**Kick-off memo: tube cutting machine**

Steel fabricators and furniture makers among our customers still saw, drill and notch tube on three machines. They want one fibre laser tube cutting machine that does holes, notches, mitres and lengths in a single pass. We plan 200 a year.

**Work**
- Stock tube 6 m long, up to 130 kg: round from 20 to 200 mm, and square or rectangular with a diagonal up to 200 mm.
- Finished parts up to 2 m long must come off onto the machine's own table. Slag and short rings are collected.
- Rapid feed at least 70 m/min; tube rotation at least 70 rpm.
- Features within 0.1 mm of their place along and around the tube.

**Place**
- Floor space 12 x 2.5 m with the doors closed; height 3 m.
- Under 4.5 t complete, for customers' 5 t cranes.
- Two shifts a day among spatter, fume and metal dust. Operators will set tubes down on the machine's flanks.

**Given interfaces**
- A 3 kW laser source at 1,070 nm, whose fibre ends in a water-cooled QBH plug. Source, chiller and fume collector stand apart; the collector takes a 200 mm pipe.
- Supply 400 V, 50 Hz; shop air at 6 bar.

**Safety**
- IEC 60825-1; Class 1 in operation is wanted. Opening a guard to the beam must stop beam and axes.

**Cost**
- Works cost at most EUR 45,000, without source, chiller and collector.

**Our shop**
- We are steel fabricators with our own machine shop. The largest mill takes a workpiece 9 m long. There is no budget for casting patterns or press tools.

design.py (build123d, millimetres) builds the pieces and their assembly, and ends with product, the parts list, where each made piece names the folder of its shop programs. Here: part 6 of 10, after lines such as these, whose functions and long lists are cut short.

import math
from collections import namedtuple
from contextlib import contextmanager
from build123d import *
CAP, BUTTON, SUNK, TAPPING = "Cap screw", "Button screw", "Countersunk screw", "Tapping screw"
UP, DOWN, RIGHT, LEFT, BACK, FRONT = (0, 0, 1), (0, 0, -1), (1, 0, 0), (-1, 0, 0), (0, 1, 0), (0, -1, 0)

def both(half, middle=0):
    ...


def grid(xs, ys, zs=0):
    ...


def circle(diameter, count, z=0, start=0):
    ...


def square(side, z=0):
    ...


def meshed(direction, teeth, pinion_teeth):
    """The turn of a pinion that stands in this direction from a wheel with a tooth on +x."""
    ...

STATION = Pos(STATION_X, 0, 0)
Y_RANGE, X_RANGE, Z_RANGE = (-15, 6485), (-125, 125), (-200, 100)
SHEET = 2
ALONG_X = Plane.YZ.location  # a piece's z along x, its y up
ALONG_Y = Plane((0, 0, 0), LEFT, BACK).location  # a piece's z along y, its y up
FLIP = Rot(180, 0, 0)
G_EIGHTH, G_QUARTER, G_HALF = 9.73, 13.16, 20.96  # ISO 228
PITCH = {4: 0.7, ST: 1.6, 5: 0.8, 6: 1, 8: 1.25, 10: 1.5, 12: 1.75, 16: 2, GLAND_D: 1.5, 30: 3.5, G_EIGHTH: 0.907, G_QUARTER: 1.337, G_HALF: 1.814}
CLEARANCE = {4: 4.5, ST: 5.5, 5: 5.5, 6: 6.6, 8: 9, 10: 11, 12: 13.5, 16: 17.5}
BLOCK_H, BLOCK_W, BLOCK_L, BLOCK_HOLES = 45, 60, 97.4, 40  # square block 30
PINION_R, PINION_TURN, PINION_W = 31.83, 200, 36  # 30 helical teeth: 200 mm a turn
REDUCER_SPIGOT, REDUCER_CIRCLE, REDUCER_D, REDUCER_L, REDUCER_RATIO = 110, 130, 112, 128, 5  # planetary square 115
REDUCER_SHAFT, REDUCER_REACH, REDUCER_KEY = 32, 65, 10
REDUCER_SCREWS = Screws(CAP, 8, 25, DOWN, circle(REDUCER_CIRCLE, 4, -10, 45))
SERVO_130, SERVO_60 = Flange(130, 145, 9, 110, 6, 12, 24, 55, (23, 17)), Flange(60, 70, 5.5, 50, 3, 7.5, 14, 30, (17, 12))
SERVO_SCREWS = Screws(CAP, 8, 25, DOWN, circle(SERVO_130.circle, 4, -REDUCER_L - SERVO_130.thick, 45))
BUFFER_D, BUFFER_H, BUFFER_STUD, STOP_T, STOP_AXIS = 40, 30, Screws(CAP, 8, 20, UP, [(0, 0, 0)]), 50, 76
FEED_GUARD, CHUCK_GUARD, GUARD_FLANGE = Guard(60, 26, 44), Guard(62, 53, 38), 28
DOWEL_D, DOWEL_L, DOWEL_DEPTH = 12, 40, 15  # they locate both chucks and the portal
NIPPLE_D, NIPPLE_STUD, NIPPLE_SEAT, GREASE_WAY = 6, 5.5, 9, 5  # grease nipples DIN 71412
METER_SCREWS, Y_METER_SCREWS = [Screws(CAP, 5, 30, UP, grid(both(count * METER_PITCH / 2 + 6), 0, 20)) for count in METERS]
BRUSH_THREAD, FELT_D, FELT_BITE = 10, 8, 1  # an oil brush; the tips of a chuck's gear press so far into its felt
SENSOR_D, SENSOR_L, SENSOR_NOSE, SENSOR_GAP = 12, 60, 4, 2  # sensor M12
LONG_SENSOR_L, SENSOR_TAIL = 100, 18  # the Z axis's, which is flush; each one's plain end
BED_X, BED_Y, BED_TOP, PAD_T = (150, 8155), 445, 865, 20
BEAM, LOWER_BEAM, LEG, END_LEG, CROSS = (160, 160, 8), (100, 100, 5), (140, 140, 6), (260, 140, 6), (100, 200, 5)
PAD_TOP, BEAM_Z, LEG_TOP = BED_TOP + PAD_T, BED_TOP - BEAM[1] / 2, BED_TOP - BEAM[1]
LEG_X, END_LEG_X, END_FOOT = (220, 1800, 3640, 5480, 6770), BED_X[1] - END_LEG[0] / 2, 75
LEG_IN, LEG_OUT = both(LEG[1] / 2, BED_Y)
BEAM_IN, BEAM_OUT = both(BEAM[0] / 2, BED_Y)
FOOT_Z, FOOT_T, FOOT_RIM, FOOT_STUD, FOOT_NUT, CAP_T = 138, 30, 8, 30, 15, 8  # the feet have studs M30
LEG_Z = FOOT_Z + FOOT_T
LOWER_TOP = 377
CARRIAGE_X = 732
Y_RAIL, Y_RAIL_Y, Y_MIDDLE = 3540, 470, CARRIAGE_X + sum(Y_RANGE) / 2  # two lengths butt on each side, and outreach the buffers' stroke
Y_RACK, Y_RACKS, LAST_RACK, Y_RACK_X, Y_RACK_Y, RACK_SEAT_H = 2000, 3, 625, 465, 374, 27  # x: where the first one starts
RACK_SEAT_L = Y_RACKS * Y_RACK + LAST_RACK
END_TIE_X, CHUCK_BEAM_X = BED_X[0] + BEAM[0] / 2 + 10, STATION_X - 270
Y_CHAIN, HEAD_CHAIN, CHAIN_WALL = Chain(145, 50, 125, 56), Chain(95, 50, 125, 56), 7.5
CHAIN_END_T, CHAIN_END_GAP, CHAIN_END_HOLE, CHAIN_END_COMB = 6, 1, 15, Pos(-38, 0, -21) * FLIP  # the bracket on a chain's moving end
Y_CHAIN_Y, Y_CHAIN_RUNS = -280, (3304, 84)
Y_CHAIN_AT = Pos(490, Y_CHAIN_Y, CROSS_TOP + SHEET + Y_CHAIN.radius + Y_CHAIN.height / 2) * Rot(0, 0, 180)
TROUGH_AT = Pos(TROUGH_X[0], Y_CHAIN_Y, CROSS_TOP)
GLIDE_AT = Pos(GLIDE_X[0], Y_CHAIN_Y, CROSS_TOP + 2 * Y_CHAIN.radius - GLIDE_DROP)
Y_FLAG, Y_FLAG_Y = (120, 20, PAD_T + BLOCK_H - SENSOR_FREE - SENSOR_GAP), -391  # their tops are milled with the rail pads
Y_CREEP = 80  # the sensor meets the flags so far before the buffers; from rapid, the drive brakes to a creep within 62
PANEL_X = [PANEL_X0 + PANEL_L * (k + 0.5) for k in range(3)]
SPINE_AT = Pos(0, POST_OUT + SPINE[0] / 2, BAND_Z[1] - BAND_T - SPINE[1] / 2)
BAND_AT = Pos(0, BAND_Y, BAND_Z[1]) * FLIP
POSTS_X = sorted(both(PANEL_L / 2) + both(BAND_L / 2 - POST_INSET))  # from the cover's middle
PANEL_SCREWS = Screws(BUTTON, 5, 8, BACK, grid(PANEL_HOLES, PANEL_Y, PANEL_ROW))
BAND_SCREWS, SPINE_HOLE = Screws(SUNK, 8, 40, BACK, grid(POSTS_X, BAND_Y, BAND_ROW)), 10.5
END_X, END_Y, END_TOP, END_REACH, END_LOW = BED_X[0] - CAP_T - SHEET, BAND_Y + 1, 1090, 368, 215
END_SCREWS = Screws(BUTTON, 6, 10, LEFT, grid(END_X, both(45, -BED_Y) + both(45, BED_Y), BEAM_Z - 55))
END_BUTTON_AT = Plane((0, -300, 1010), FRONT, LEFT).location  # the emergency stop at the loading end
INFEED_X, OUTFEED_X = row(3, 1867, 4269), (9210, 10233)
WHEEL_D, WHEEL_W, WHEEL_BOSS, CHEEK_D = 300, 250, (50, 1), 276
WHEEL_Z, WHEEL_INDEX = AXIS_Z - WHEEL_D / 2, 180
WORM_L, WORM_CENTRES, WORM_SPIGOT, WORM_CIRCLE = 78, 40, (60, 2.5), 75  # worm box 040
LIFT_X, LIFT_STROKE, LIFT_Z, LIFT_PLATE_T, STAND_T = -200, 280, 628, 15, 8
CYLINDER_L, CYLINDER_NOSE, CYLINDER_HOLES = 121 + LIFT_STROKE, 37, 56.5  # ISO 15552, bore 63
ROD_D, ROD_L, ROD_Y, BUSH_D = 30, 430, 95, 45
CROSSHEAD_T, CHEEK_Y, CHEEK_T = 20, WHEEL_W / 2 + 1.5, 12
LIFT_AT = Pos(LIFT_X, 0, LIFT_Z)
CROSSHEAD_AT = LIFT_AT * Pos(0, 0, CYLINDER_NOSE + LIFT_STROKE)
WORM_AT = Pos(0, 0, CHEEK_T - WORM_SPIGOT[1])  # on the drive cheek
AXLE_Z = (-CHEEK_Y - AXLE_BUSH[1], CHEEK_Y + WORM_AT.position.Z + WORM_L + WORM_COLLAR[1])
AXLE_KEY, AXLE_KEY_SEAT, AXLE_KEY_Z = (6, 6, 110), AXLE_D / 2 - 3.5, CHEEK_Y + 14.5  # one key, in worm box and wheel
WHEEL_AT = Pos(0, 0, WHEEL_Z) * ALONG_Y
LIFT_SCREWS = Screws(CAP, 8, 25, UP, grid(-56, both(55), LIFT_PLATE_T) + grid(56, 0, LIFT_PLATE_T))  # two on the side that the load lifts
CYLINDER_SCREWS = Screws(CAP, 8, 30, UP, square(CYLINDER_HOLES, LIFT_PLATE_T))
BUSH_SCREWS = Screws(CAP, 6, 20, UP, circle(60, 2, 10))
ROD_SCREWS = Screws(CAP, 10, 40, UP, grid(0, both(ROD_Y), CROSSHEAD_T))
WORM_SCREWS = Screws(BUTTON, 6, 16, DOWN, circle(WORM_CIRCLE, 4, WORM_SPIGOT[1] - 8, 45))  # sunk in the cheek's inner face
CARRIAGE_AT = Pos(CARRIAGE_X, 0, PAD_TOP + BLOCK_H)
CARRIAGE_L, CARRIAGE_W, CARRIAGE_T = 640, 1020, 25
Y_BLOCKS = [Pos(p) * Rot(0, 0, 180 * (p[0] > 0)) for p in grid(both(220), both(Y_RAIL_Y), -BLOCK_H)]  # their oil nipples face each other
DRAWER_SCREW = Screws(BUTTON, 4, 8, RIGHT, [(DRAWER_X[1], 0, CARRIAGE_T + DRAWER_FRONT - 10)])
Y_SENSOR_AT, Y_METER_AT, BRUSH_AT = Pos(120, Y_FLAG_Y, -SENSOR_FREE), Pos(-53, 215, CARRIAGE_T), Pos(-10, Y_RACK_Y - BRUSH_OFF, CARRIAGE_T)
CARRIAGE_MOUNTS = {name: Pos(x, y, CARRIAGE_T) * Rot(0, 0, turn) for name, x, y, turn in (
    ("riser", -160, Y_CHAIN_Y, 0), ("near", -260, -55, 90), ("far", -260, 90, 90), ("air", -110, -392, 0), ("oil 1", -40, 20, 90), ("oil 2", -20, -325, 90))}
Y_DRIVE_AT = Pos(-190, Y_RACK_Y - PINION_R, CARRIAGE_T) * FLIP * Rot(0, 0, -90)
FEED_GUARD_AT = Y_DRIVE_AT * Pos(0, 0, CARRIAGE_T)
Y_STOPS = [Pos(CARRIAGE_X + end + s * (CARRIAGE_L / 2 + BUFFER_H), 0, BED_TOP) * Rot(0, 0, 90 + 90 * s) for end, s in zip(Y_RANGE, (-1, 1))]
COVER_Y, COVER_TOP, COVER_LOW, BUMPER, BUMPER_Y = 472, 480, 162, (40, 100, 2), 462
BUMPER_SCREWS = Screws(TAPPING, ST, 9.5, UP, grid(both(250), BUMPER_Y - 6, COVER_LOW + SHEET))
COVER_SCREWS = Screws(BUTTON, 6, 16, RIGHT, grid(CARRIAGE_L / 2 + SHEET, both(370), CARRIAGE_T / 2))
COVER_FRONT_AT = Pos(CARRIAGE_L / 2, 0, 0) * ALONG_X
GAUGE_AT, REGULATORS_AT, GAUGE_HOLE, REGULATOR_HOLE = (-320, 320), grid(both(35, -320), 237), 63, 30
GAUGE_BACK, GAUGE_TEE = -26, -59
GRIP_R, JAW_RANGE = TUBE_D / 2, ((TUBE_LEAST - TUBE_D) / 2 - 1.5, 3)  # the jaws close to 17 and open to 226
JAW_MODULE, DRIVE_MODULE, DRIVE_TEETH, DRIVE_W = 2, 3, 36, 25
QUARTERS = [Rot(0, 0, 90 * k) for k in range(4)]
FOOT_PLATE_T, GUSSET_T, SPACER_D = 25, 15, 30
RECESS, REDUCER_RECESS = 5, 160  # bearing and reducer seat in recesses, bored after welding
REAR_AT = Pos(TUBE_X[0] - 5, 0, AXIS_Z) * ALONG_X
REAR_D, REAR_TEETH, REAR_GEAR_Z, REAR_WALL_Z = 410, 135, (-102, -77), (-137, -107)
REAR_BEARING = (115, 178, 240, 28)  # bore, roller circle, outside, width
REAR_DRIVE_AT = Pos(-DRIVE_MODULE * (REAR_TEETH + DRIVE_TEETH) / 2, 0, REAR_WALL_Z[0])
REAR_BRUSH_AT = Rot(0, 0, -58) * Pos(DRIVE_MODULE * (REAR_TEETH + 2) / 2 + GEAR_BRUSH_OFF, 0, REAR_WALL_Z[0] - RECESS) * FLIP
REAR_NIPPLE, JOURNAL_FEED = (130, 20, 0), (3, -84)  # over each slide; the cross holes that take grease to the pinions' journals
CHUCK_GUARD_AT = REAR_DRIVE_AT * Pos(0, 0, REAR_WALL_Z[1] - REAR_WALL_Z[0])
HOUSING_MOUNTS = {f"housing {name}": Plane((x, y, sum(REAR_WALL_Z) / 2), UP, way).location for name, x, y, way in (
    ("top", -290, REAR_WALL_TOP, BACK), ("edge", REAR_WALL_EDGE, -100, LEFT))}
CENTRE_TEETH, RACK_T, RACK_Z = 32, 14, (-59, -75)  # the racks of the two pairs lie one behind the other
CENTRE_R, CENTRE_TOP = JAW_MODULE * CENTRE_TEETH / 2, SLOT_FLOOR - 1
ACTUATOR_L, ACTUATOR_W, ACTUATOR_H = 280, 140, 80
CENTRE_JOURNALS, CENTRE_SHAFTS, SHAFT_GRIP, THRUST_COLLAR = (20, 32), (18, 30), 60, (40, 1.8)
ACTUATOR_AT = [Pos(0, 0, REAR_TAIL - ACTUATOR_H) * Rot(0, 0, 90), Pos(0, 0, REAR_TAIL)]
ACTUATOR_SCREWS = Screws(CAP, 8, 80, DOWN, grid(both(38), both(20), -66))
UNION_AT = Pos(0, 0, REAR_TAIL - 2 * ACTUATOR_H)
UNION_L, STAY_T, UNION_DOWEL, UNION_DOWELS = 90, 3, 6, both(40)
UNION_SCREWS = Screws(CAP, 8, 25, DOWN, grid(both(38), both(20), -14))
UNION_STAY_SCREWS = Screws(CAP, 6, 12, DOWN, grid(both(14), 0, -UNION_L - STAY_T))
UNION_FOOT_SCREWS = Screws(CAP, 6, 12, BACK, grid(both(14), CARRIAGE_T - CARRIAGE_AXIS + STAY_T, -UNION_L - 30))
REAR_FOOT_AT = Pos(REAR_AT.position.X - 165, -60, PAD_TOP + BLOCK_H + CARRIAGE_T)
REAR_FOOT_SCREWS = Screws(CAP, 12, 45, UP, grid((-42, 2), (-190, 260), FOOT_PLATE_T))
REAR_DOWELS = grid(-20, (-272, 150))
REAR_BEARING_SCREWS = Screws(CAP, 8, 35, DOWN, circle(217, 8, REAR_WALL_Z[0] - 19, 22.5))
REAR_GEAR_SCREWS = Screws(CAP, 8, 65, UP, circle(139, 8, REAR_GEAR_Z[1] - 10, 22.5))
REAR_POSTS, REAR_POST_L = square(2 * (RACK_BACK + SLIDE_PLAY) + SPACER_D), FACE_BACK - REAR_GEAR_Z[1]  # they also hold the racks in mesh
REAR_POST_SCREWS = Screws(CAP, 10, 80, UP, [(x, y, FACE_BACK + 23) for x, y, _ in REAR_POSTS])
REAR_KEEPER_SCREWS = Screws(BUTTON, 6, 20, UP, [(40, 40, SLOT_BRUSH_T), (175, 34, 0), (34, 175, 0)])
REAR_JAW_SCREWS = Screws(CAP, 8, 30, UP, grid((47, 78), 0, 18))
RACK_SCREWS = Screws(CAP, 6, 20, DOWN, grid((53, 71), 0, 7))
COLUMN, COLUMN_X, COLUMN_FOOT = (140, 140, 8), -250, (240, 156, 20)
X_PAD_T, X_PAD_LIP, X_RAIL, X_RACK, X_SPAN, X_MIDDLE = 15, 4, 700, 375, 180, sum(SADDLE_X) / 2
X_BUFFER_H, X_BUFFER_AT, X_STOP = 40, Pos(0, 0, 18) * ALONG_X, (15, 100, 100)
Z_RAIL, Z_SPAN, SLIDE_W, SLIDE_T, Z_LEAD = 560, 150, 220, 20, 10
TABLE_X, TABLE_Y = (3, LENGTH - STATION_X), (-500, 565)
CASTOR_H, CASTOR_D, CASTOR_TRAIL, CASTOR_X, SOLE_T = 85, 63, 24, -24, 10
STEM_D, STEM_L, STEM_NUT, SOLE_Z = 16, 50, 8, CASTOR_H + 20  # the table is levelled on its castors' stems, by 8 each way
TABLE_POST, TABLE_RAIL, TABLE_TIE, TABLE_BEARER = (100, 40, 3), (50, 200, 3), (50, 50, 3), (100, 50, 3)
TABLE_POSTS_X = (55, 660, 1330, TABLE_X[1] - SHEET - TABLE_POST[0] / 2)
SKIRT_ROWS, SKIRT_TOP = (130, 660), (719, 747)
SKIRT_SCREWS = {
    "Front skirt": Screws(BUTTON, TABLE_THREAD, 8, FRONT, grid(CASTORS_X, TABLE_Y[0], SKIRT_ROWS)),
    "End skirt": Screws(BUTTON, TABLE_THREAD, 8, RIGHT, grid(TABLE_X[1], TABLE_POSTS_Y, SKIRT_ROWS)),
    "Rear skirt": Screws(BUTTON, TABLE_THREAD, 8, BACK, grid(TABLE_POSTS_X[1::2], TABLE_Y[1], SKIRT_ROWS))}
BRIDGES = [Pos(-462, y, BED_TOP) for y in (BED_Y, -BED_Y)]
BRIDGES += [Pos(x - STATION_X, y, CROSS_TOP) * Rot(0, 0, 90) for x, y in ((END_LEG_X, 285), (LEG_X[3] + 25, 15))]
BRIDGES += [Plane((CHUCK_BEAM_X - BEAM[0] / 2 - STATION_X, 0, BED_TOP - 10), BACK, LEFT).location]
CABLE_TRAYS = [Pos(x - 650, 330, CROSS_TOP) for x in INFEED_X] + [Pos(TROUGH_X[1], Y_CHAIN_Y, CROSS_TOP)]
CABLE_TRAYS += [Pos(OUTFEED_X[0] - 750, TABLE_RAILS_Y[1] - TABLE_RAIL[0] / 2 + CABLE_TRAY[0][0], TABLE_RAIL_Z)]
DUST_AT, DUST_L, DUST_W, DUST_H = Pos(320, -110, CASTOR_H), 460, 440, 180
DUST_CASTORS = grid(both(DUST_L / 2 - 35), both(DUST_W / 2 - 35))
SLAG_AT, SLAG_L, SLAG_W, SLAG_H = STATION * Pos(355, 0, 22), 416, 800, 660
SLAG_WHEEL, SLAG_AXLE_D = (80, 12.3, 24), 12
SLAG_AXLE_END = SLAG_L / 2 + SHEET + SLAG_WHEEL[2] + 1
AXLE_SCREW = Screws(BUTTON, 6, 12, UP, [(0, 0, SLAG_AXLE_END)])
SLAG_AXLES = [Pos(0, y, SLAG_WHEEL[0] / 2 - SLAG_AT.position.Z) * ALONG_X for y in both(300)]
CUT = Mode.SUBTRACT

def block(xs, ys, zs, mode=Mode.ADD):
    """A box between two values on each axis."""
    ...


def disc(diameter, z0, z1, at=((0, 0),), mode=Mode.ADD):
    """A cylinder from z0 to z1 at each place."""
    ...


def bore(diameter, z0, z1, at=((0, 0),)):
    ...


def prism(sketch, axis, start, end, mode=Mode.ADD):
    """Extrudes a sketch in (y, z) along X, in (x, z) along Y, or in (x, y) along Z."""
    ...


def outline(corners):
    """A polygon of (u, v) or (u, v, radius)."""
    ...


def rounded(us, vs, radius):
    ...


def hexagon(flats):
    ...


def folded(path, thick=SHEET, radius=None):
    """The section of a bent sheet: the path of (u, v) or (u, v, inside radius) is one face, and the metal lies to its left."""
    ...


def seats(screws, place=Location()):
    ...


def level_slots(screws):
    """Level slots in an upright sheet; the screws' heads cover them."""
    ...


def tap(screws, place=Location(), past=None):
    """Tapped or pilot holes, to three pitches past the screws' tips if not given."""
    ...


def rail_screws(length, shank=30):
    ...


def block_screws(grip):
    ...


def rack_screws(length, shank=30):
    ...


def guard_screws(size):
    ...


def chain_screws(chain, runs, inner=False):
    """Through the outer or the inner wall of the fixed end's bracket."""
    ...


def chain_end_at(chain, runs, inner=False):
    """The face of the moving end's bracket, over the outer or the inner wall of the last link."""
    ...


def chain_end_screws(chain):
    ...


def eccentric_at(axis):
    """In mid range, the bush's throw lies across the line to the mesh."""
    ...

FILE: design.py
def make_rear_skirt():
    with BuildPart() as skirt:
        prism(rounded((TABLE_POSTS_X[1] - TABLE_POST[0] / 2, TABLE_X[1] - SHEET - 1), (CASTOR_H, SKIRT_TOP[0] - 2 * SHEET), 3), "Y",
            TABLE_Y[1] - SHEET, TABLE_Y[1])
        level_slots(SKIRT_SCREWS["Rear skirt"])
    return skirt.part


def castor_fork(top, web):
    """The levels of its swivel's top, and of the underside of the web over the wheel."""
    axle = (-CASTOR_TRAIL, CASTOR_D / 2 - CASTOR_H)
    prism(outline([(22, top - 8), (-26, top - 8), (axle[0] - 12, axle[1] - 10, 6), (axle[0] + 10, axle[1] - 10, 6), (22, web - 6)]), "Y", *both(17))
    block(both(60), both(14), (-CASTOR_H, web), CUT)
    disc(56, top - 10, top)
    disc(8, *both(17), [Pos(axle[0], 0, axle[1]) * ALONG_Y])


def make_castor_fork():
    with BuildPart() as fork:
        castor_fork(0, -16)
        disc(10, 0, 15)
    return fork.part


def make_levelling_castor_fork():
    with BuildPart() as fork:
        castor_fork(-STEM_NUT, -20)
        disc(STEM_D, 0, STEM_L)
        for top in (0, SOLE_Z - CASTOR_H):  # the stem's hexagon, and its lock nut
            prism(hexagon(24), "Z", top - STEM_NUT, top)
    return fork.part


def make_castor_wheel():
    with BuildPart() as wheel:
        disc(CASTOR_D, *both(13.8))
        fillet(wheel.edges().filter_by(GeomType.CIRCLE), 4)
        bore(8.1, *both(14))
    return wheel.part


# ---- Carts
def cart_tub(length, width, height):
    prism(folded([(-width / 2, height), (-width / 2, 0), (width / 2, 0), (width / 2, height)]), "X", *both(length / 2))


def cart_end(width, height):
    prism(rounded(both(width / 2), (0, height), 2 * SHEET), "X", 0, SHEET)


def hand_hold(height):
    return rounded(both(55), both(15, height - 40), 14)


def make_dust_tub():
    with BuildPart() as tub:
        cart_tub(DUST_L, DUST_W, DUST_H)
        bore(CLEARANCE[10], 0, SHEET, DUST_CASTORS)
    return tub.part


def make_dust_tub_end():
    with BuildPart() as end:
        cart_end(DUST_W, DUST_H)
        prism(hand_hold(DUST_H), "X", 0, SHEET, CUT)
    return end.part


def make_slag_tub():
    with BuildPart() as tub:
        cart_tub(SLAG_L, SLAG_W, SLAG_H)
        prism(hand_hold(SLAG_H), "Y", *both(SLAG_W), CUT)
    return tub.part


def make_slag_tub_end():
    with BuildPart() as end:
        cart_end(SLAG_W, SLAG_H)
        bore(SLAG_AXLE_D, 0, SHEET, SLAG_AXLES)
    return end.part


def make_cart_axle():
    with BuildPart() as axle:
        disc(SLAG_AXLE_D, *both(SLAG_AXLE_END))
        for end in (Location(), FLIP):
            tap(AXLE_SCREW, end)
    return axle.part


def make_axle_cap():
    with BuildPart() as cap:
        disc(20, 0, 3)
        fillet(cap.edges().sort_by(Axis.Z)[-1], 1.5)
        disc(AXLE_SCREW.d, -AXLE_SCREW.length, 0)
        prism(hexagon(4), "Z", 0.5, 3, CUT)
    return cap.part


# ---- The lists of the product, filled in the order of assembly
PIECES, PLACES, MOUNTS, BODIES = {}, {}, {}, {"frame": []}
JOINS, JOINTS, STOPS, LOOPS, COUPLES, SLINGS, BENDS, DRIVES, HARNESSES, STEPS = [], [], [], [], [], [], [], [], [], [[]]
REACH = 100  # how far a piece travels into its place, if not given
S235, DC01, C45, ALLOY = "mild steel S235", "steel DC01", "steel C45", "alloy steel 42CrMo4"
ALUMINIUM, STAINLESS, CASE_STEEL, NYLON = "aluminium 6061-T6", "stainless steel 304", "case-hardening steel 16MnCr5", "PA6 cast"
SHEET_ALUMINIUM = "aluminium 5052-H32"
WHITE, DARK, BLACK, GREY = "#f4f4f4 paint", "#3c3c3c paint", "#1c1c1c paint", "#8c8c8c paint"


def made(material, finish, *names, **more):
    for name in names:
        PIECES[name] = {"folder": name.lower().replace(" ", "_"), "material": material, "finish": finish, **more}


def bought(name, sold_as, material, finish, grams, *threads):
    PIECES[name] = {"bought": sold_as, "material": material, "finish": finish, "grams": grams}
    if threads:
        PIECES[name]["threads"] = list(threads)


def thread(male, d, start, end, pitch=None):
    return {"male": male, "d": d, "pitch": pitch or PITCH[d], "from": list(start), "to": list(end)}


def sockets(d, points, depth, pitch=None):
    """Tapped holes, from each point by depth along z."""
    return [thread(False, d, (x, y, z), (x, y, z + depth), pitch) for x, y, z in points]


def spot(place, point=(0, 0, 0)):
    return [round(v, 4) for v in (place * Pos(*point)).position]


def aim(place, way=UP):
    return [round(v, 6) for v in (place * Pos(*way)).position - place.position]


def copy(piece, place, body="frame"):
    PLACES.setdefault(piece, []).append(place)
    name = f"{piece}-{len(PLACES[piece])}"
    BODIES.setdefault(body, []).append(name)
    return name


def step(names, way, travel=REACH):
    """way: the side that they come from, a list of moves from their place outward, or the step's own words."""
    how = way if isinstance(way, dict) else {"path": way} if isinstance(way[0], (list, tuple)) else {"from": way, "travel": travel}
    STEPS[-1].append({"put": names, **how})
    return names


def latest():
    """The copy or group that went in last."""
    return STEPS[-1][-1]["put"][-1]


def fit(piece, place, way=UP, body="frame", travel=REACH, **joins):
    """Puts one copy in; weld=[...], press=[...] and the like name what it is joined to."""
    name = step([copy(piece, place, body)], way, travel)[0]
    JOINS.extend([name, other, how] for how, others in joins.items() for other in others)
    return name


def fit_all(piece, places, way=UP, body="frame", travel=REACH):
    return step([copy(piece, place, body) for place in places], way, travel)


def screw(screws, *places, body="frame", then=()):
    """then: the further moves by which the screws leave a narrow place. Those in chucks, ways and drives are set with thread locker."""
    standard, form = {CAP: ("ISO4762", "M"), BUTTON: ("ISO7380", "M"), SUNK: ("ISO10642", "M"), TAPPING: ("TAPPING", "")}[screws.kind]
    size = f"{form}{screws.d}x{screws.length}"
    PIECES[f"{screws.kind} {size}"] = {"bought": f"{standard} {size}"}
    for place in places or [Location()]:
        way, travel = aim(place, screws.way), screws.length + 2 * screws.d
        fit_all(f"{screws.kind} {size}", seats(screws, place), [[travel * v for v in way], *then] if then else way, body, travel)


@contextmanager
def aside(name, way=UP, travel=REACH):
    """What is fitted within is built on the bench, and goes in as one."""
    STEPS.append([])
    yield
    steps = STEPS.pop()
    STEPS[-1].append({"group": name, "steps": steps})
    step(["@" + name], way, travel)


def joint(name, kind, on, place, way=UP, **more):
    """A joint, and the body of the same name that it moves."""
    JOINTS.append({"name": name, "type": kind, "on": on, "moves": name, "at": spot(place), "axis": aim(place, way), **more})


def stops(name, ends, *pairs):
    STOPS.extend({"joint": name, "at": end, "between": list(pair)} for end, pair in zip(ends, pairs))


def couple(follows, leader, ratio, between, **more):
    COUPLES.append({"follows": follows, "drive": leader, "ratio": ratio, "between": between, **more})


def drive(name, by, rated, peak, speed, brake=False):
    DRIVES.append({"joint": name, "by": by, "rated": rated, "peak": peak, "speed": speed, "brake": brake})


def fit_mounts(frame, places, body="frame"):
    """Tie mounts, under the names by which the harnesses know them."""
    for name, place in places.items():
        MOUNTS[name] = fit("Tie mount", frame * place, aim(frame * place), body, 20)


def fit_dowels(foot_at, points, pad, body="frame"):
    for point in points:
        fit("Foot dowel", foot_at * Pos(point) * Pos(0, 0, -DOWEL_DEPTH), UP, body, 2 * DOWEL_L, press=[pad])


def fit_nipples(places, body):
    fit_all("Grease nipple", places, aim(places[0]), body)


def fit_stop_button(name, place, nut_way):
    parts = step([copy("Stop button", place), copy("Stop button head", place, name)], aim(place))
    fit("Stop button nut", place * Pos(0, 0, -SHEET - 6), nut_way)
    joint(name, "slide", "frame", place, DOWN, range=[0, 5], holds_by=parts)
    stops(name, (0, 5), parts, parts)


def fit_guard(name, size, place, body):
    made(DC01, "#f2c200 paint", name)
    fit(name, place, aim(place), body)
    screw(guard_screws(size), place, body=body)


def fit_chain_end(name, chain, place, body):
    screws = chain_end_screws(chain)
    bought(name, f"steel end bracket for a drag chain {chain.width} wide", "steel", "blackened steel", 4 * chain.width,
        *sockets(screws.d, [(x, y, 0) for x, y, _ in screws.points], -CHAIN_END_T))
    fit(name, place, aim(place, DOWN), body)
    screw(screws, place, body=body)


def geared_servo(axis, motor, bush, place, body, pinion, pinion_z, turn=0, motor_turn=0):
    """Reducer, pinion and servo on the seat at place, the shaft along its z. Gives the pinion and the motor's two parts."""
    output, rotor, shaft_at = f"{axis} pinion", f"{axis} rotor", place * Rot(0, 0, turn)
    with aside(f"{axis} reducer", aim(place, DOWN)):
        _, shaft, hub = step([copy("Reducer case", place, body), copy("Reducer shaft", shaft_at, output), copy("Reducer hub", place, rotor)], UP)
        fit(bush, place * eccentric_at(axis), aim(place), body)
        gear = fit(pinion, shaft_at * Pos(0, 0, pinion_z), aim(place), output, glue=[shaft])  # the key drives it
    for side in (-1, 1):  # they pass sideways between the two flanges
        pair = REDUCER_SCREWS._replace(points=[p for p in REDUCER_SCREWS.points if p[0] * side > 0])
        screw(pair, place, body=body, then=[aim(place, (40 * side, 0, 0)), aim(place, (0, 0, -200))])
    motor_at = place * Pos(0, 0, -REDUCER_L) * Rot(0, 0, motor_turn)
    parts = step([copy(f"{motor} case", motor_at, body), copy(f"{motor} shaft", motor_at, rotor)], aim(place, DOWN))
    JOINS.append([hub, parts[1], "clamp"])
    screw(SERVO_SCREWS, place, body=body)
    joint(output, "hinge", body, place)
    joint(rotor, "hinge", body, motor_at)
    couple(rotor, output, REDUCER_RATIO, [hub, shaft], unit=True)
    return gear, parts


def list_standard_parts():
    for name, rating, grams in (("Large servo", "3 kW, 2000 rpm", (9920, 750)), ("Middle servo", "1.8 kW, 1500 rpm", (7920, 680)),
            ("Small servo", "0.85 kW, 1500 rpm", (4930, 570))):
        bought(f"{name} case", f"AC servo motor 130 flange, 400 V, {rating}, shaft 24 x 55", "aluminium and steel", "black paint", grams[0])
        bought(f"{name} shaft", PIECES[f"{name} case"]["bought"], C45, "steel", grams[1])
    reducer = "planetary gearbox 115 with clamp hub for a 130 servo, ratio 5, 290 N m"
    bought("Reducer case", reducer, "steel and aluminium", "grey paint", 6084, *sockets(8, circle(SERVO_130.circle, 4, -REDUCER_L, 45), 16))
    bought("Reducer shaft", reducer, ALLOY, "steel", 810)
    bought("Reducer hub", reducer, "steel", "steel", 468)
    for name, length in (("Y rail", Y_RAIL), ("X rail", X_RAIL), ("Z rail", Z_RAIL)):
        bought(name, f"profile rail 30, {length} long", "steel", "steel", round(4.47 * length))
    bought("Rail block", "square ball block for profile rail 30, 38.7 kN", "steel", "steel", 880, *sockets(8, square(BLOCK_HOLES, BLOCK_H), -10))
    for axis, racks in (("Y", {"Y rack": Y_RACK, "Last Y rack": LAST_RACK}), ("X", {"X rack": X_RACK})):
        rack_set = f"helical rack and pinion set, module 2, 30 teeth, racks {' and '.join(map(str, racks.values()))} long"
        for name, length in racks.items():
            bought(name, rack_set, "steel", "blackened steel", round(4.1 * length))
        bought(f"{axis} pinion", rack_set, "steel", "steel", 580)
    for name, height, grams in (("Buffer", BUFFER_H, 75), ("Long buffer", X_BUFFER_H, 90)):
        bought(name, f"rubber buffer {BUFFER_D} x {height}, stud M8", "rubber", "black rubber", grams, thread(True, 8, (0, 0, 0), (0, 0, -20)))
    made(S235, BLACK, "Stop block")
    made(C45, "blackened steel", "Feed eccentric", "Rear eccentric", "Front eccentric")
    bought("Foot dowel", f"hardened and ground pull dowel pin ISO 8735, {DOWEL_D} m6 x {DOWEL_L}", "steel", "steel", 33)
    bought("Grease nipple", "grease nipple DIN 71412 A, M6", "steel", "zinc steel", 3, thread(True, NIPPLE_D, (0, 0, 0), (0, 0, -NIPPLE_STUD)))
    bought("Air elbow", "push-in elbow G1/8, 6 mm tube, 10 bar", "brass", "nickel", 13, thread(True, G_EIGHTH, (0, 0, 0), (0, 0, -6)))
    bought("Oil distributor", "piston oil distributor, five outlets of 0.1 cm3, push-in 4", "brass", "brass", 330)
    bought("Long oil distributor", "piston oil distributor, six outlets of 0.1 cm3, push-in 4", "brass", "brass", 385)
    bought("Oil brush", "felt oil brush 8, M10, push-in 4", "brass", "brass", 35, thread(True, BRUSH_THREAD, (0, 0, 0), (0, 0, -CARRIAGE_T - 8)))
    bought("Limit sensor", "inductive sensor M12 with lock nut, non-flush, 4 mm, PNP 24 V, plug M12", "brass", "nickel", 33,
        thread(True, SENSOR_D, (0, 0, SENSOR_NOSE), (0, 0, SENSOR_L - SENSOR_TAIL), 1))
    bought("Long limit sensor", "inductive sensor M12 x 100 with lock nut, flush, 4 mm on all metals (factor 1), PNP 24 V, plug M12", "brass", "nickel", 52,
        thread(True, SENSOR_D, (0, 0, 0), (0, 0, LONG_SENSOR_L - SENSOR_TAIL), 1))
    bought("Tie mount", "cable tie saddle on a steel stud M6", "steel", "black plastic", 5, thread(True, 6, (0, 0, 0), (0, 0, -8)))
    for name, size in (("Rod nut", "ISO4035 M16x1.5"), ("Castor nut", "ISO4032 M10")):
        PIECES[name] = {"bought": size, "finish": "blackened steel"}


def weld_bed():
    made(S235, BLACK, "Bed beam", "Lower beam", "Leg", "End leg", "Cross member", "Top cross member", "Foot plate", "End foot plate", "Beam cap")
    made(S235, BLACK, "Rail pad", "Rack seat", "Chuck pad", "Column pad", "Cover post", "Lift stand", "Chain trough", "Limit flag")
    made(S235, BLACK, "Cable tray", "Tie bridge", "Chain glide", "Rear end foot plate")
    bought("Levelling foot", "levelling foot with lock nut, disc 150, stud M30 x 200", "steel", "black paint", 4300,
        thread(True, 30, (0, 0, FOOT_Z), (0, 0, 200)))
    sides, stations = ((-1, FRONT), (1, BACK)), (*LEG_X, END_LEG_X)
    lower = [fit("Lower beam", Pos(BED_X[0], s * (LEG_IN - LOWER_BEAM[0] / 2), LOWER_TOP - LOWER_BEAM[1] / 2)) for s, _ in sides]
    cross = [fit("Cross member", Pos(x, -LEG_IN, LOWER_TOP + CROSS[1] / 2), weld=lower) for x in stations]
    trough = fit("Chain trough", TROUGH_AT, weld=cross[:3])
    for x in INFEED_X:
        fit("Lift stand", Pos(x + LIFT_X, 0, 0), RIGHT, weld=lower)
    for place, bearers in zip(CABLE_TRAYS, (cross[1:3], cross[2:4], cross[3:5], [trough, cross[3]])):
        fit("Cable tray", place, weld=bearers)
    beams = []
    for (s, way), chord in zip(sides, lower):
        legs = []
        for x, member in zip(stations, cross):
            leg, plate = ("End leg", "End foot plate" if s < 0 else "Rear end foot plate") if x == END_LEG_X else ("Leg", "Foot plate")
            legs.append(fit(leg, Pos(x, s * BED_Y, LEG_Z), way, weld=[chord, member]))
            fit(plate, Pos(x, s * BED_Y, FOOT_Z), way, weld=legs[-1:])
        beams.append(fit("Bed beam", Pos(BED_X[0], s * BED_Y, BEAM_Z), weld=legs))
    ties = [fit("Top cross member", Pos(x, -BEAM_IN, BEAM_Z), weld=beams) for x in (END_TIE_X, CHUCK_BEAM_X)]
    fit("Chuck pad", Pos(CHUCK_BEAM_X, 0, PAD_TOP), weld=ties[1:])
    for place, member in zip(BRIDGES, (beams[1], beams[0], cross[-1], cross[3], ties[1])):
        fit("Tie bridge", STATION * place, aim(place), travel=50, weld=[member])
    fit("Rack seat", Pos(Y_RACK_X + RACK_SEAT_L / 2, Y_RACK_Y, BED_TOP + RACK_SEAT_H), weld=beams[1:])
    fit("Chain glide", GLIDE_AT, BACK, travel=50, weld=beams[:1])
    for end, s in zip(Y_RANGE, (-1, 1)):
        fit("Limit flag", Pos(CARRIAGE_X + Y_SENSOR_AT.position.X + end + s * (Y_FLAG[0] / 2 - Y_CREEP), Y_FLAG_Y, BED_TOP), weld=beams[:1])
    for (s, way), beam in zip(sides, beams):
        outward = Rot(0, 0, 90 - 90 * s)
        fit("Rail pad", Pos(Y_MIDDLE, s * Y_RAIL_Y, PAD_TOP) * outward, weld=[beam])
        fit("Column pad", STATION * Pos(COLUMN_X, s * BED_Y, PAD_TOP), weld=[beam])
        for x, end in ((BED_X[0] - CAP_T, LEFT), (BED_X[1], RIGHT)):
            fit("Beam cap", Pos(x, s * BED_Y, BEAM_Z) * ALONG_X, end, weld=[beam])
        for place in Y_STOPS:
            fit("Stop block", Pos(0, s * Y_RAIL_Y, 0) * place, weld=[beam])
        for x in POSTS_X:
            fit("Cover post", Pos(PANEL_X[1] + x, 0, 0) * outward, way, weld=[beam])
    fit_all("Levelling foot", [Pos(point) for point in grid((*LEG_X, END_LEG_X + END_FOOT), both(BED_Y))], DOWN)


def fit_lift(number, x, turn=0):
    """turn: how far its wheel stands indexed from the largest tube."""
    lift, wheel, here = f"lift {number}", f"wheel {number}", Pos(x, 0, 0)
    base, head, hub = here * LIFT_AT, here * CROSSHEAD_AT, here * WHEEL_AT
    bushes, indexed = [base * Pos(0, y, LIFT_PLATE_T) for y in both(ROD_Y)], hub * Rot(0, 0, -turn)
    with aside(f"support {number}"):
        fit("Lift plate", base)
        cylinder = step([copy("Lift cylinder", base), copy("Lift piston", head, lift)], DOWN)
        screw(CYLINDER_SCREWS, base)
        fit_all("Guide bush", bushes)
        screw(BUSH_SCREWS, *bushes)
        fit_all("Guide rod", [head * Pos(0, y, 0) for y in both(ROD_Y)], UP, lift)
        with aside(f"fork {number}"):  # welded on a mandrel through both bores
            bar, sides = fit("Crosshead", head, UP, lift), (hub, hub * Rot(0, 180, 0))
            cheeks = [fit(name, hub * Pos(0, 0, z), aim(side), lift, weld=[bar]) for name, z, side in zip(
                ("Drive cheek", "Wheel cheek"), (CHEEK_Y, -CHEEK_Y - CHEEK_T), sides)]
            fit("Axle bush", sides[1] * Pos(0, 0, CHEEK_Y), BACK, lift, press=cheeks[1:])
            seat = hub * Pos(0, 0, CHEEK_Y) * WORM_AT
            motor = step([copy("Index motor case", seat, lift), copy("Index motor hub", seat * Rot(0, 0, -turn), wheel)], BACK)
            screw(WORM_SCREWS, seat, body=lift)
        fit("Rod nut", head * Pos(0, 0, CROSSHEAD_T), UP, lift)
        screw(ROD_SCREWS, head, body=lift)
        fit("Support wheel", indexed, UP, wheel, WHEEL_D)
        with aside(f"axle {number}", BACK, AXLE_Z[1] - AXLE_Z[0]):  # through the worm box
            axle = fit("Wheel axle", indexed, BACK, wheel)
            fit("Axle key", indexed * Pos(AXLE_KEY_SEAT, 0, AXLE_KEY_Z), aim(indexed, RIGHT), wheel)
        JOINS.append([motor[1], axle, "clamp"])
    screw(LIFT_SCREWS, base)  # shims under the plate set the wheel's height
    joint(lift, "slide", "frame", base, range=[-LIFT_STROKE, 0])
    stops(lift, (-LIFT_STROKE, 0), cylinder, cylinder)
    drive(lift, cylinder, 1870, 2490, 250)  # bore 63 at 6 and 8 bar
    joint(wheel, "hinge", lift, hub, DOWN, range=[-turn, WHEEL_INDEX - turn])
    drive(wheel, motor, 18, 25, 60, brake=True)  # it has no brake but a worm that locks itself


def list_lift_parts():
    made(S235, BLACK, "Lift plate")
    made(S235, DARK, "Crosshead", "Wheel cheek", "Drive cheek")
    made(C45, "steel", "Wheel axle")
    made(NYLON, "#f3f1df plastic", "Support wheel")
    cylinder = f"ISO 15552 air cylinder 63 x {LIFT_STROKE}, cushioned, with reed switch, pilot check valve and throttle elbows, 1870 N at 6 bar"
    bought("Lift cylinder", cylinder, "aluminium", "aluminium", 2250, *sockets(8, square(CYLINDER_HOLES), -16))
    bought("Lift piston", cylinder, "steel", "chrome", 1120, thread(True, 16, (0, 0, 0), (0, 0, 32), 1.5))
    bought("Guide bush", "self-lubricating bronze guide bush with two-bolt flange, 30 x 45 x 123", "bronze", "bronze", 980)
    bought("Guide rod", f"hardened ground shaft 30 h6 x {ROD_L}, one end tapped M10", "steel", "chrome", 2370, *sockets(10, [(0, 0, 0)], -25))
    bought("Axle bush", "flanged self-lubricating bronze bush 18 x 20 x 9, flange 26", "bronze", "bronze", 6.6)
    bought("Axle key", f"parallel key DIN 6885 A 6 x 6 x {AXLE_KEY[2]}", C45, "steel", 31)
    motor = "worm gear stepper motor with multi-turn absolute encoder and IO-Link driver, size 040, ratio 50, 24 V 40 W, keyed hollow shaft 18 with clamp collar"
    bought("Index motor case", motor, "aluminium and steel", "black paint", 2980, *sockets(WORM_SCREWS.d, circle(WORM_CIRCLE, 4, WORM_SPIGOT[1], 45), 10))
    bought("Index motor hub", motor, "steel", "steel", 680)


def fit_bed_covers():
    made(DC01, WHITE, "Bed panel")
    made(DC01, DARK, "End cover", "End cheek")
    made(S235, DARK, "Rail cover", "Cover spine")
    for turn, way in ((180, FRONT), (0, [(0, 15, 0), (-40, 0, 0), (0, REACH, 0)])):  # the rear ones slide behind the cable ladder
        places = [Pos(x, 0, 0) * Rot(0, 0, turn) for x in PANEL_X]
        for place in places[::-1]:
            fit("Bed panel", place, way)
        screw(PANEL_SCREWS, *places)
        with aside(f"{'front' if turn else 'rear'} rail cover"):  # stitch welded to both legs
            fit("Cover spine", places[1] * SPINE_AT, DOWN, weld=[fit("Rail cover", places[1] * BAND_AT)])
        screw(BAND_SCREWS, places[1])


def fit_end_cover():
    with aside("end cover", LEFT):
        cover = fit("End cover", Location())
        for y, way in ((-END_Y - SHEET, FRONT), (END_Y, BACK)):
            fit("End cheek", Pos(0, y, 0), way, weld=[cover])
        fit_stop_button("loading end stop", END_BUTTON_AT, [(REACH, 0, 0), (0, 0, -REACH), (END_REACH, 0, 0)])
    screw(END_SCREWS)

def fit_feed_axis():
    made(S235, BLACK, "Carriage plate")
    made(ALUMINIUM, "aluminium", "Chain spacer")
    bought("Y chain", "closed drag chain 35 x 125 inside, R 125, travel 6500", "pa6 glass filled", "black plastic", 7900)
    fit("Y chain", Y_CHAIN_AT)
    screw(chain_screws(Y_CHAIN, Y_CHAIN_RUNS), Y_CHAIN_AT)
    buffers = [fit_all("Buffer", [Pos(0, y, STOP_AXIS) * place * ALONG_X for y in both(Y_RAIL_Y)], aim(place, RIGHT)) for place in Y_STOPS]
    for x in both(Y_RAIL / 2, Y_MIDDLE):
        rails = [Pos(x, y, PAD_TOP) for y in both(Y_RAIL_Y)]
        fit_all("Y rail", rails)
        screw(rail_screws(Y_RAIL), *rails)
        if x < Y_MIDDLE:  # the blocks run on at the butt joint
            fit_all("Rail block", [CARRIAGE_AT * p for p in Y_BLOCKS], RIGHT, "Y axis", Y_RAIL)
    for k, (name, length) in enumerate([("Y rack", Y_RACK)] * Y_RACKS + [("Last Y rack", LAST_RACK)]):
        place = Pos(Y_RACK_X + k * Y_RACK + length / 2, Y_RACK_Y, BED_TOP + RACK_SEAT_H)
        fit(name, place)
        screw(rack_screws(length), place)
    with aside("carriage"):
        plate = fit("Carriage plate", CARRIAGE_AT, UP, "Y axis")
        pinion, motor = geared_servo("Y", "Large servo", "Feed eccentric", CARRIAGE_AT * Y_DRIVE_AT, "Y axis", "Y pinion", REDUCER_REACH - PINION_W)
        fit("Long oil distributor", CARRIAGE_AT * Y_METER_AT, UP, "Y axis")
        screw(Y_METER_SCREWS, CARRIAGE_AT * Y_METER_AT, body="Y axis")
        fit("Oil brush", CARRIAGE_AT * BRUSH_AT, UP, "Y axis")
        fit("Limit sensor", CARRIAGE_AT * Y_SENSOR_AT, UP, "Y axis")
        fit_mounts(CARRIAGE_AT, CARRIAGE_MOUNTS, "Y axis")
        fit_guard("Feed guard", FEED_GUARD, CARRIAGE_AT * FEED_GUARD_AT, "Y axis")
        hanger = Y_CHAIN_AT * chain_end_at(Y_CHAIN, Y_CHAIN_RUNS)
        fit("Chain spacer", hanger, DOWN, "Y axis")
        fit_chain_end("Wide chain end", Y_CHAIN, hanger, "Y axis")
    screw(block_screws(16), *[CARRIAGE_AT * p for p in Y_BLOCKS], body="Y axis")
    lowered = {f"lift {k + 1}": -LIFT_STROKE for k in range(len(INFEED_X))}  # the controller lowers each as the carriage nears it
    joint("Y axis", "slide", "frame", CARRIAGE_AT, RIGHT, range=Y_RANGE, after=lowered)
    stops("Y axis", Y_RANGE, *[(plate, pair[0]) for pair in buffers])
    couple("Y pinion", "Y axis", -360 / PINION_TURN, [pinion, "Y rack-1"], unit=True)
    drive("Y axis", motor, 2180, 6550, 1333)  # 14.3 and 43 N m x 5 x 0.97 on the pinion's radius; 2000 rpm


def weld_chuck_housing(which, foot_at, chuck_at, wall_z, gussets_y, body):
    foot = fit(f"{which} foot", foot_at, UP, body)
    wall = fit(f"{which} housing", chuck_at, UP, body, weld=[foot])
    for y in gussets_y:
        fit("Chuck gusset", Pos(chuck_at.position.X + wall_z[0] - RECESS, y, foot_at.position.Z + FOOT_PLATE_T), LEFT, body, weld=[foot, wall])


def fit_rear_chuck():
    made(S235, BLACK, "Rear foot", "Rear housing", "Chuck gusset", "Union stay")
    made(C45, "steel", "Rear spindle", "Rear post", "Rear faceplate", "Rear keeper")
    made(ALLOY, "steel", "Rear gear")
    made(ALLOY, "blackened steel", "Rear slide", "Deep rear slide", "Rear rack", "Rear jaw", "Inner pinion", "Outer pinion", "Drive pinion")
    bearing = "crossed roller bearing with bolt holes, 115 x 240 x 28"
    bought("Rear bearing outer", bearing, "steel", "steel", 3900)
    bought("Rear bearing inner", bearing, "steel", "steel", 2900, *sockets(8, [(x, y, 0) for x, y, _ in REAR_GEAR_SCREWS.points], -REAR_BEARING[3]))
    for name, d in zip(("Inner", "Outer"), CENTRE_SHAFTS):
        actuator = f"pneumatic rotary actuator with pilot check valves, 190 degrees, 100 N m at 6 bar, hollow shaft {d}"
        bought(f"{name} actuator case", actuator, "aluminium", "aluminium", 7800,
            *sockets(8, [(y, x, -ACTUATOR_H) for x, y, _ in ACTUATOR_SCREWS.points], 17))
        bought(f"{name} actuator hub", actuator, "steel", "steel", 800)
    union = "rotary air union, two passages with two outlets each, flange with two dowels, push-in 6"
    bought("Union rotor", union, "steel", "steel", 1100)
    bought("Union body", union, "aluminium", "aluminium", 450, *sockets(6, [(x, y, -UNION_L) for x, y, _ in UNION_STAY_SCREWS.points], 12))
    bought("Slot brush", "strip brush 90 long on a flat holder, stainless wire 0.1, trim 45", STAINLESS, "stainless steel", 45)
    PIECES["Slot brush"]["flexible"] = True
    at, fixed, spindle = REAR_AT, "Y axis", "W2 axis"
    pairs, jaws = ["rear grip A", "rear grip B"], [at * q * Pos(GRIP_R, 0, 0) for q in QUARTERS]
    joint(spindle, "hinge", fixed, at * Pos(0, 0, REAR_WALL_Z[0]))
    with aside("rear chuck"):
        weld_chuck_housing("Rear", REAR_FOOT_AT, at, REAR_WALL_Z, both(160), fixed)
        pinion, motor = geared_servo("W2", "Middle servo", "Rear eccentric", at * REAR_DRIVE_AT, fixed, "Drive pinion", REAR_GEAR_Z[0] - REAR_WALL_Z[0],
            meshed(180, REAR_TEETH, DRIVE_TEETH), 180)
        seat = at * Pos(0, 0, REAR_WALL_Z[0])
        step([copy("Rear bearing outer", seat, fixed), copy("Rear bearing inner", seat, spindle)], LEFT)
        screw(REAR_BEARING_SCREWS, at, body=fixed)
        fit("Rear spindle", at, RIGHT, spindle)
        with aside("rear gear", RIGHT):
            gear = fit("Rear gear", at, RIGHT, spindle)
            for x, y, _ in REAR_POSTS:
                fit("Rear post", at * Pos(x, y, REAR_GEAR_Z[1]), RIGHT, spindle, press=[gear])
        screw(REAR_GEAR_SCREWS, at, body=spindle)
        fit("Oil brush", at * REAR_BRUSH_AT, LEFT, fixed)
        fit_guard("Chuck guard", CHUCK_GUARD, at * CHUCK_GUARD_AT, fixed)
        fit_mounts(at, HOUSING_MOUNTS, fixed)
        pinions = [fit(name, at * Rot(0, 0, turn), RIGHT, pair) for name, turn,
            pair in (("Outer pinion", 0, pairs[1]), ("Inner pinion", 90, pairs[0]))][::-1]
        with aside("rear faceplate", RIGHT):
            fit("Rear faceplate", at, RIGHT, spindle)
            for k in (0, 2, 1, 3):
                jaw, pair, rack_at = f"rear jaw {k + 1}", k % 2, jaws[k] * Pos(0, 0, RACK_Z[k % 2])
                fit(("Rear slide", "Deep rear slide")[pair], jaws[k], RIGHT, jaw)
                rack = fit("Rear rack", rack_at, LEFT, jaw)
                screw(RACK_SCREWS, rack_at, body=jaw)
                joint(jaw, "slide", spindle, jaws[k], RIGHT)
                couple(jaw, pairs[pair], -math.radians(CENTRE_R), [rack, pinions[pair]])
        screw(REAR_POST_SCREWS, at, body=spindle)
        fit_all("Rear keeper", [at * q for q in QUARTERS], RIGHT, spindle)
        brushes = fit_all("Slot brush", [at * q for q in QUARTERS], RIGHT, spindle)
        screw(REAR_KEEPER_SCREWS, *[at * q for q in QUARTERS], body=spindle)
        fit_nipples([at * q * Pos(REAR_NIPPLE) for q in QUARTERS], spindle)
        fit_nipples([at * Pos(0, 0, CENTRE_TOP)], pairs[0])
        for k, place in enumerate(jaws, 1):
            jaw = fit("Rear jaw", place, RIGHT, f"rear jaw {k}")
            screw(REAR_JAW_SCREWS, place, body=f"rear jaw {k}")
            BENDS.append([brushes[k - 1], jaw])
    fit_dowels(REAR_FOOT_AT, REAR_DOWELS, "Carriage plate-1", fixed)
    screw(REAR_FOOT_SCREWS, REAR_FOOT_AT, body=fixed)
    for pair, name in ((1, "Outer"), (0, "Inner")):
        place = at * ACTUATOR_AT[pair]
        actuator = step([copy(f"{name} actuator case", place, spindle), copy(f"{name} actuator hub", place, pairs[pair])], LEFT)
        screw(ACTUATOR_SCREWS, place, body=spindle)
        joint(pairs[pair], "hinge", spindle, place, range=[-math.degrees(v / CENTRE_R) for v in JAW_RANGE[::-1]])
        drive(pairs[pair], actuator, 100, 133, 180)  # at 6 and 8 bar
    union_at = at * UNION_AT
    step([copy("Union body", union_at, fixed), copy("Union rotor", union_at, spindle)], LEFT)
    screw(UNION_SCREWS, union_at, body=spindle)
    pipe_rear_chuck()
    fit("Union stay", union_at, LEFT, fixed)
    screw(UNION_STAY_SCREWS, union_at, body=fixed)
    screw(UNION_FOOT_SCREWS, union_at, body=fixed)
    couple("W2 pinion", spindle, -REAR_TEETH / DRIVE_TEETH, [pinion, gear])
    drive(spindle, motor, 205, 510, 480)  # 11.5 and 28.7 N m x 18.75 x 0.95; 1500 rpm


def fit_carriage_cover():
    made(DC01, WHITE, "Carriage cover", "Carriage front", "Carriage back", "Dust drawer")
    made(S235, DARK, "Carriage skirt")
    gauge = "panel contact pressure gauge 63, 0 to 10 bar, settable switch 24 V on a plug M8, push-in tee 6"
    regulator = "panel air regulator G1/4 with backflow and push-in elbows, 0.5 to 8.5 bar"
    bought("Gauge", gauge, "steel", "chrome", 210, thread(True, GAUGE_HOLE, (0, 0, 0), (0, 0, GAUGE_BACK), 1))
    bought("Gauge ring", "ring nut M63 x 1 of the gauge", "steel", "zinc steel", 30, thread(False, GAUGE_HOLE, (0, 0, 0), (0, 0, 6), 1))
    bought("Regulator", regulator, "aluminium", "black plastic", 180, thread(True, REGULATOR_HOLE, (0, 0, 0), (0, 0, 9), 1.5))
    bought("Regulator nut", "panel nut M30 x 1.5", "acetal (POM)", "black plastic", 6, thread(False, REGULATOR_HOLE, (0, 0, 0), (0, 0, 7), 1.5))
    at, body = CARRIAGE_AT, "Y axis"
    front, ends = at * COVER_FRONT_AT, [at, at * Rot(0, 0, 180)]
    with aside("carriage cover", [(0, 0, 600)]):
        cover = fit("Carriage cover", at, UP, body)
        fit("Carriage front", front, RIGHT, body, weld=[cover])
        fit("Carriage back", ends[1] * COVER_FRONT_AT, LEFT, body, weld=[cover])
        fit_all("Carriage skirt", [end * Pos(0, BUMPER_Y, COVER_LOW - BUMPER[1] / 2) for end in ends], DOWN, body)
        for end in ends:
            screw(BUMPER_SCREWS, end, body=body, then=[aim(end, (0, -100, 0)), (0, 0, -300)])
        fit("Gauge", front * Pos(*GAUGE_AT, SHEET), RIGHT, body)
        fit("Gauge ring", front * Pos(*GAUGE_AT, -6), LEFT, body)
        knobs = [front * Pos(x, y, SHEET) for x, y, _ in REGULATORS_AT]
        fit_all("Regulator", knobs, LEFT, body)
        fit_all("Regulator nut", knobs, RIGHT, body)
    for end in ends:
        screw(COVER_SCREWS, end, body=body, then=[aim(end, (60, 0, 0)), (0, 0, 600)])
    bought("Thumb screw", "knurled thumb screw DIN 653, M4 x 8", "steel", "zinc steel", 6, thread(True, DRAWER_SCREW.d, (0, 0, 0), (0, 0, -DRAWER_SCREW.length)))
    fit("Dust drawer", at, RIGHT, body, 2 * REACH)
    fit_all("Thumb screw", seats(DRAWER_SCREW, at), RIGHT, body)
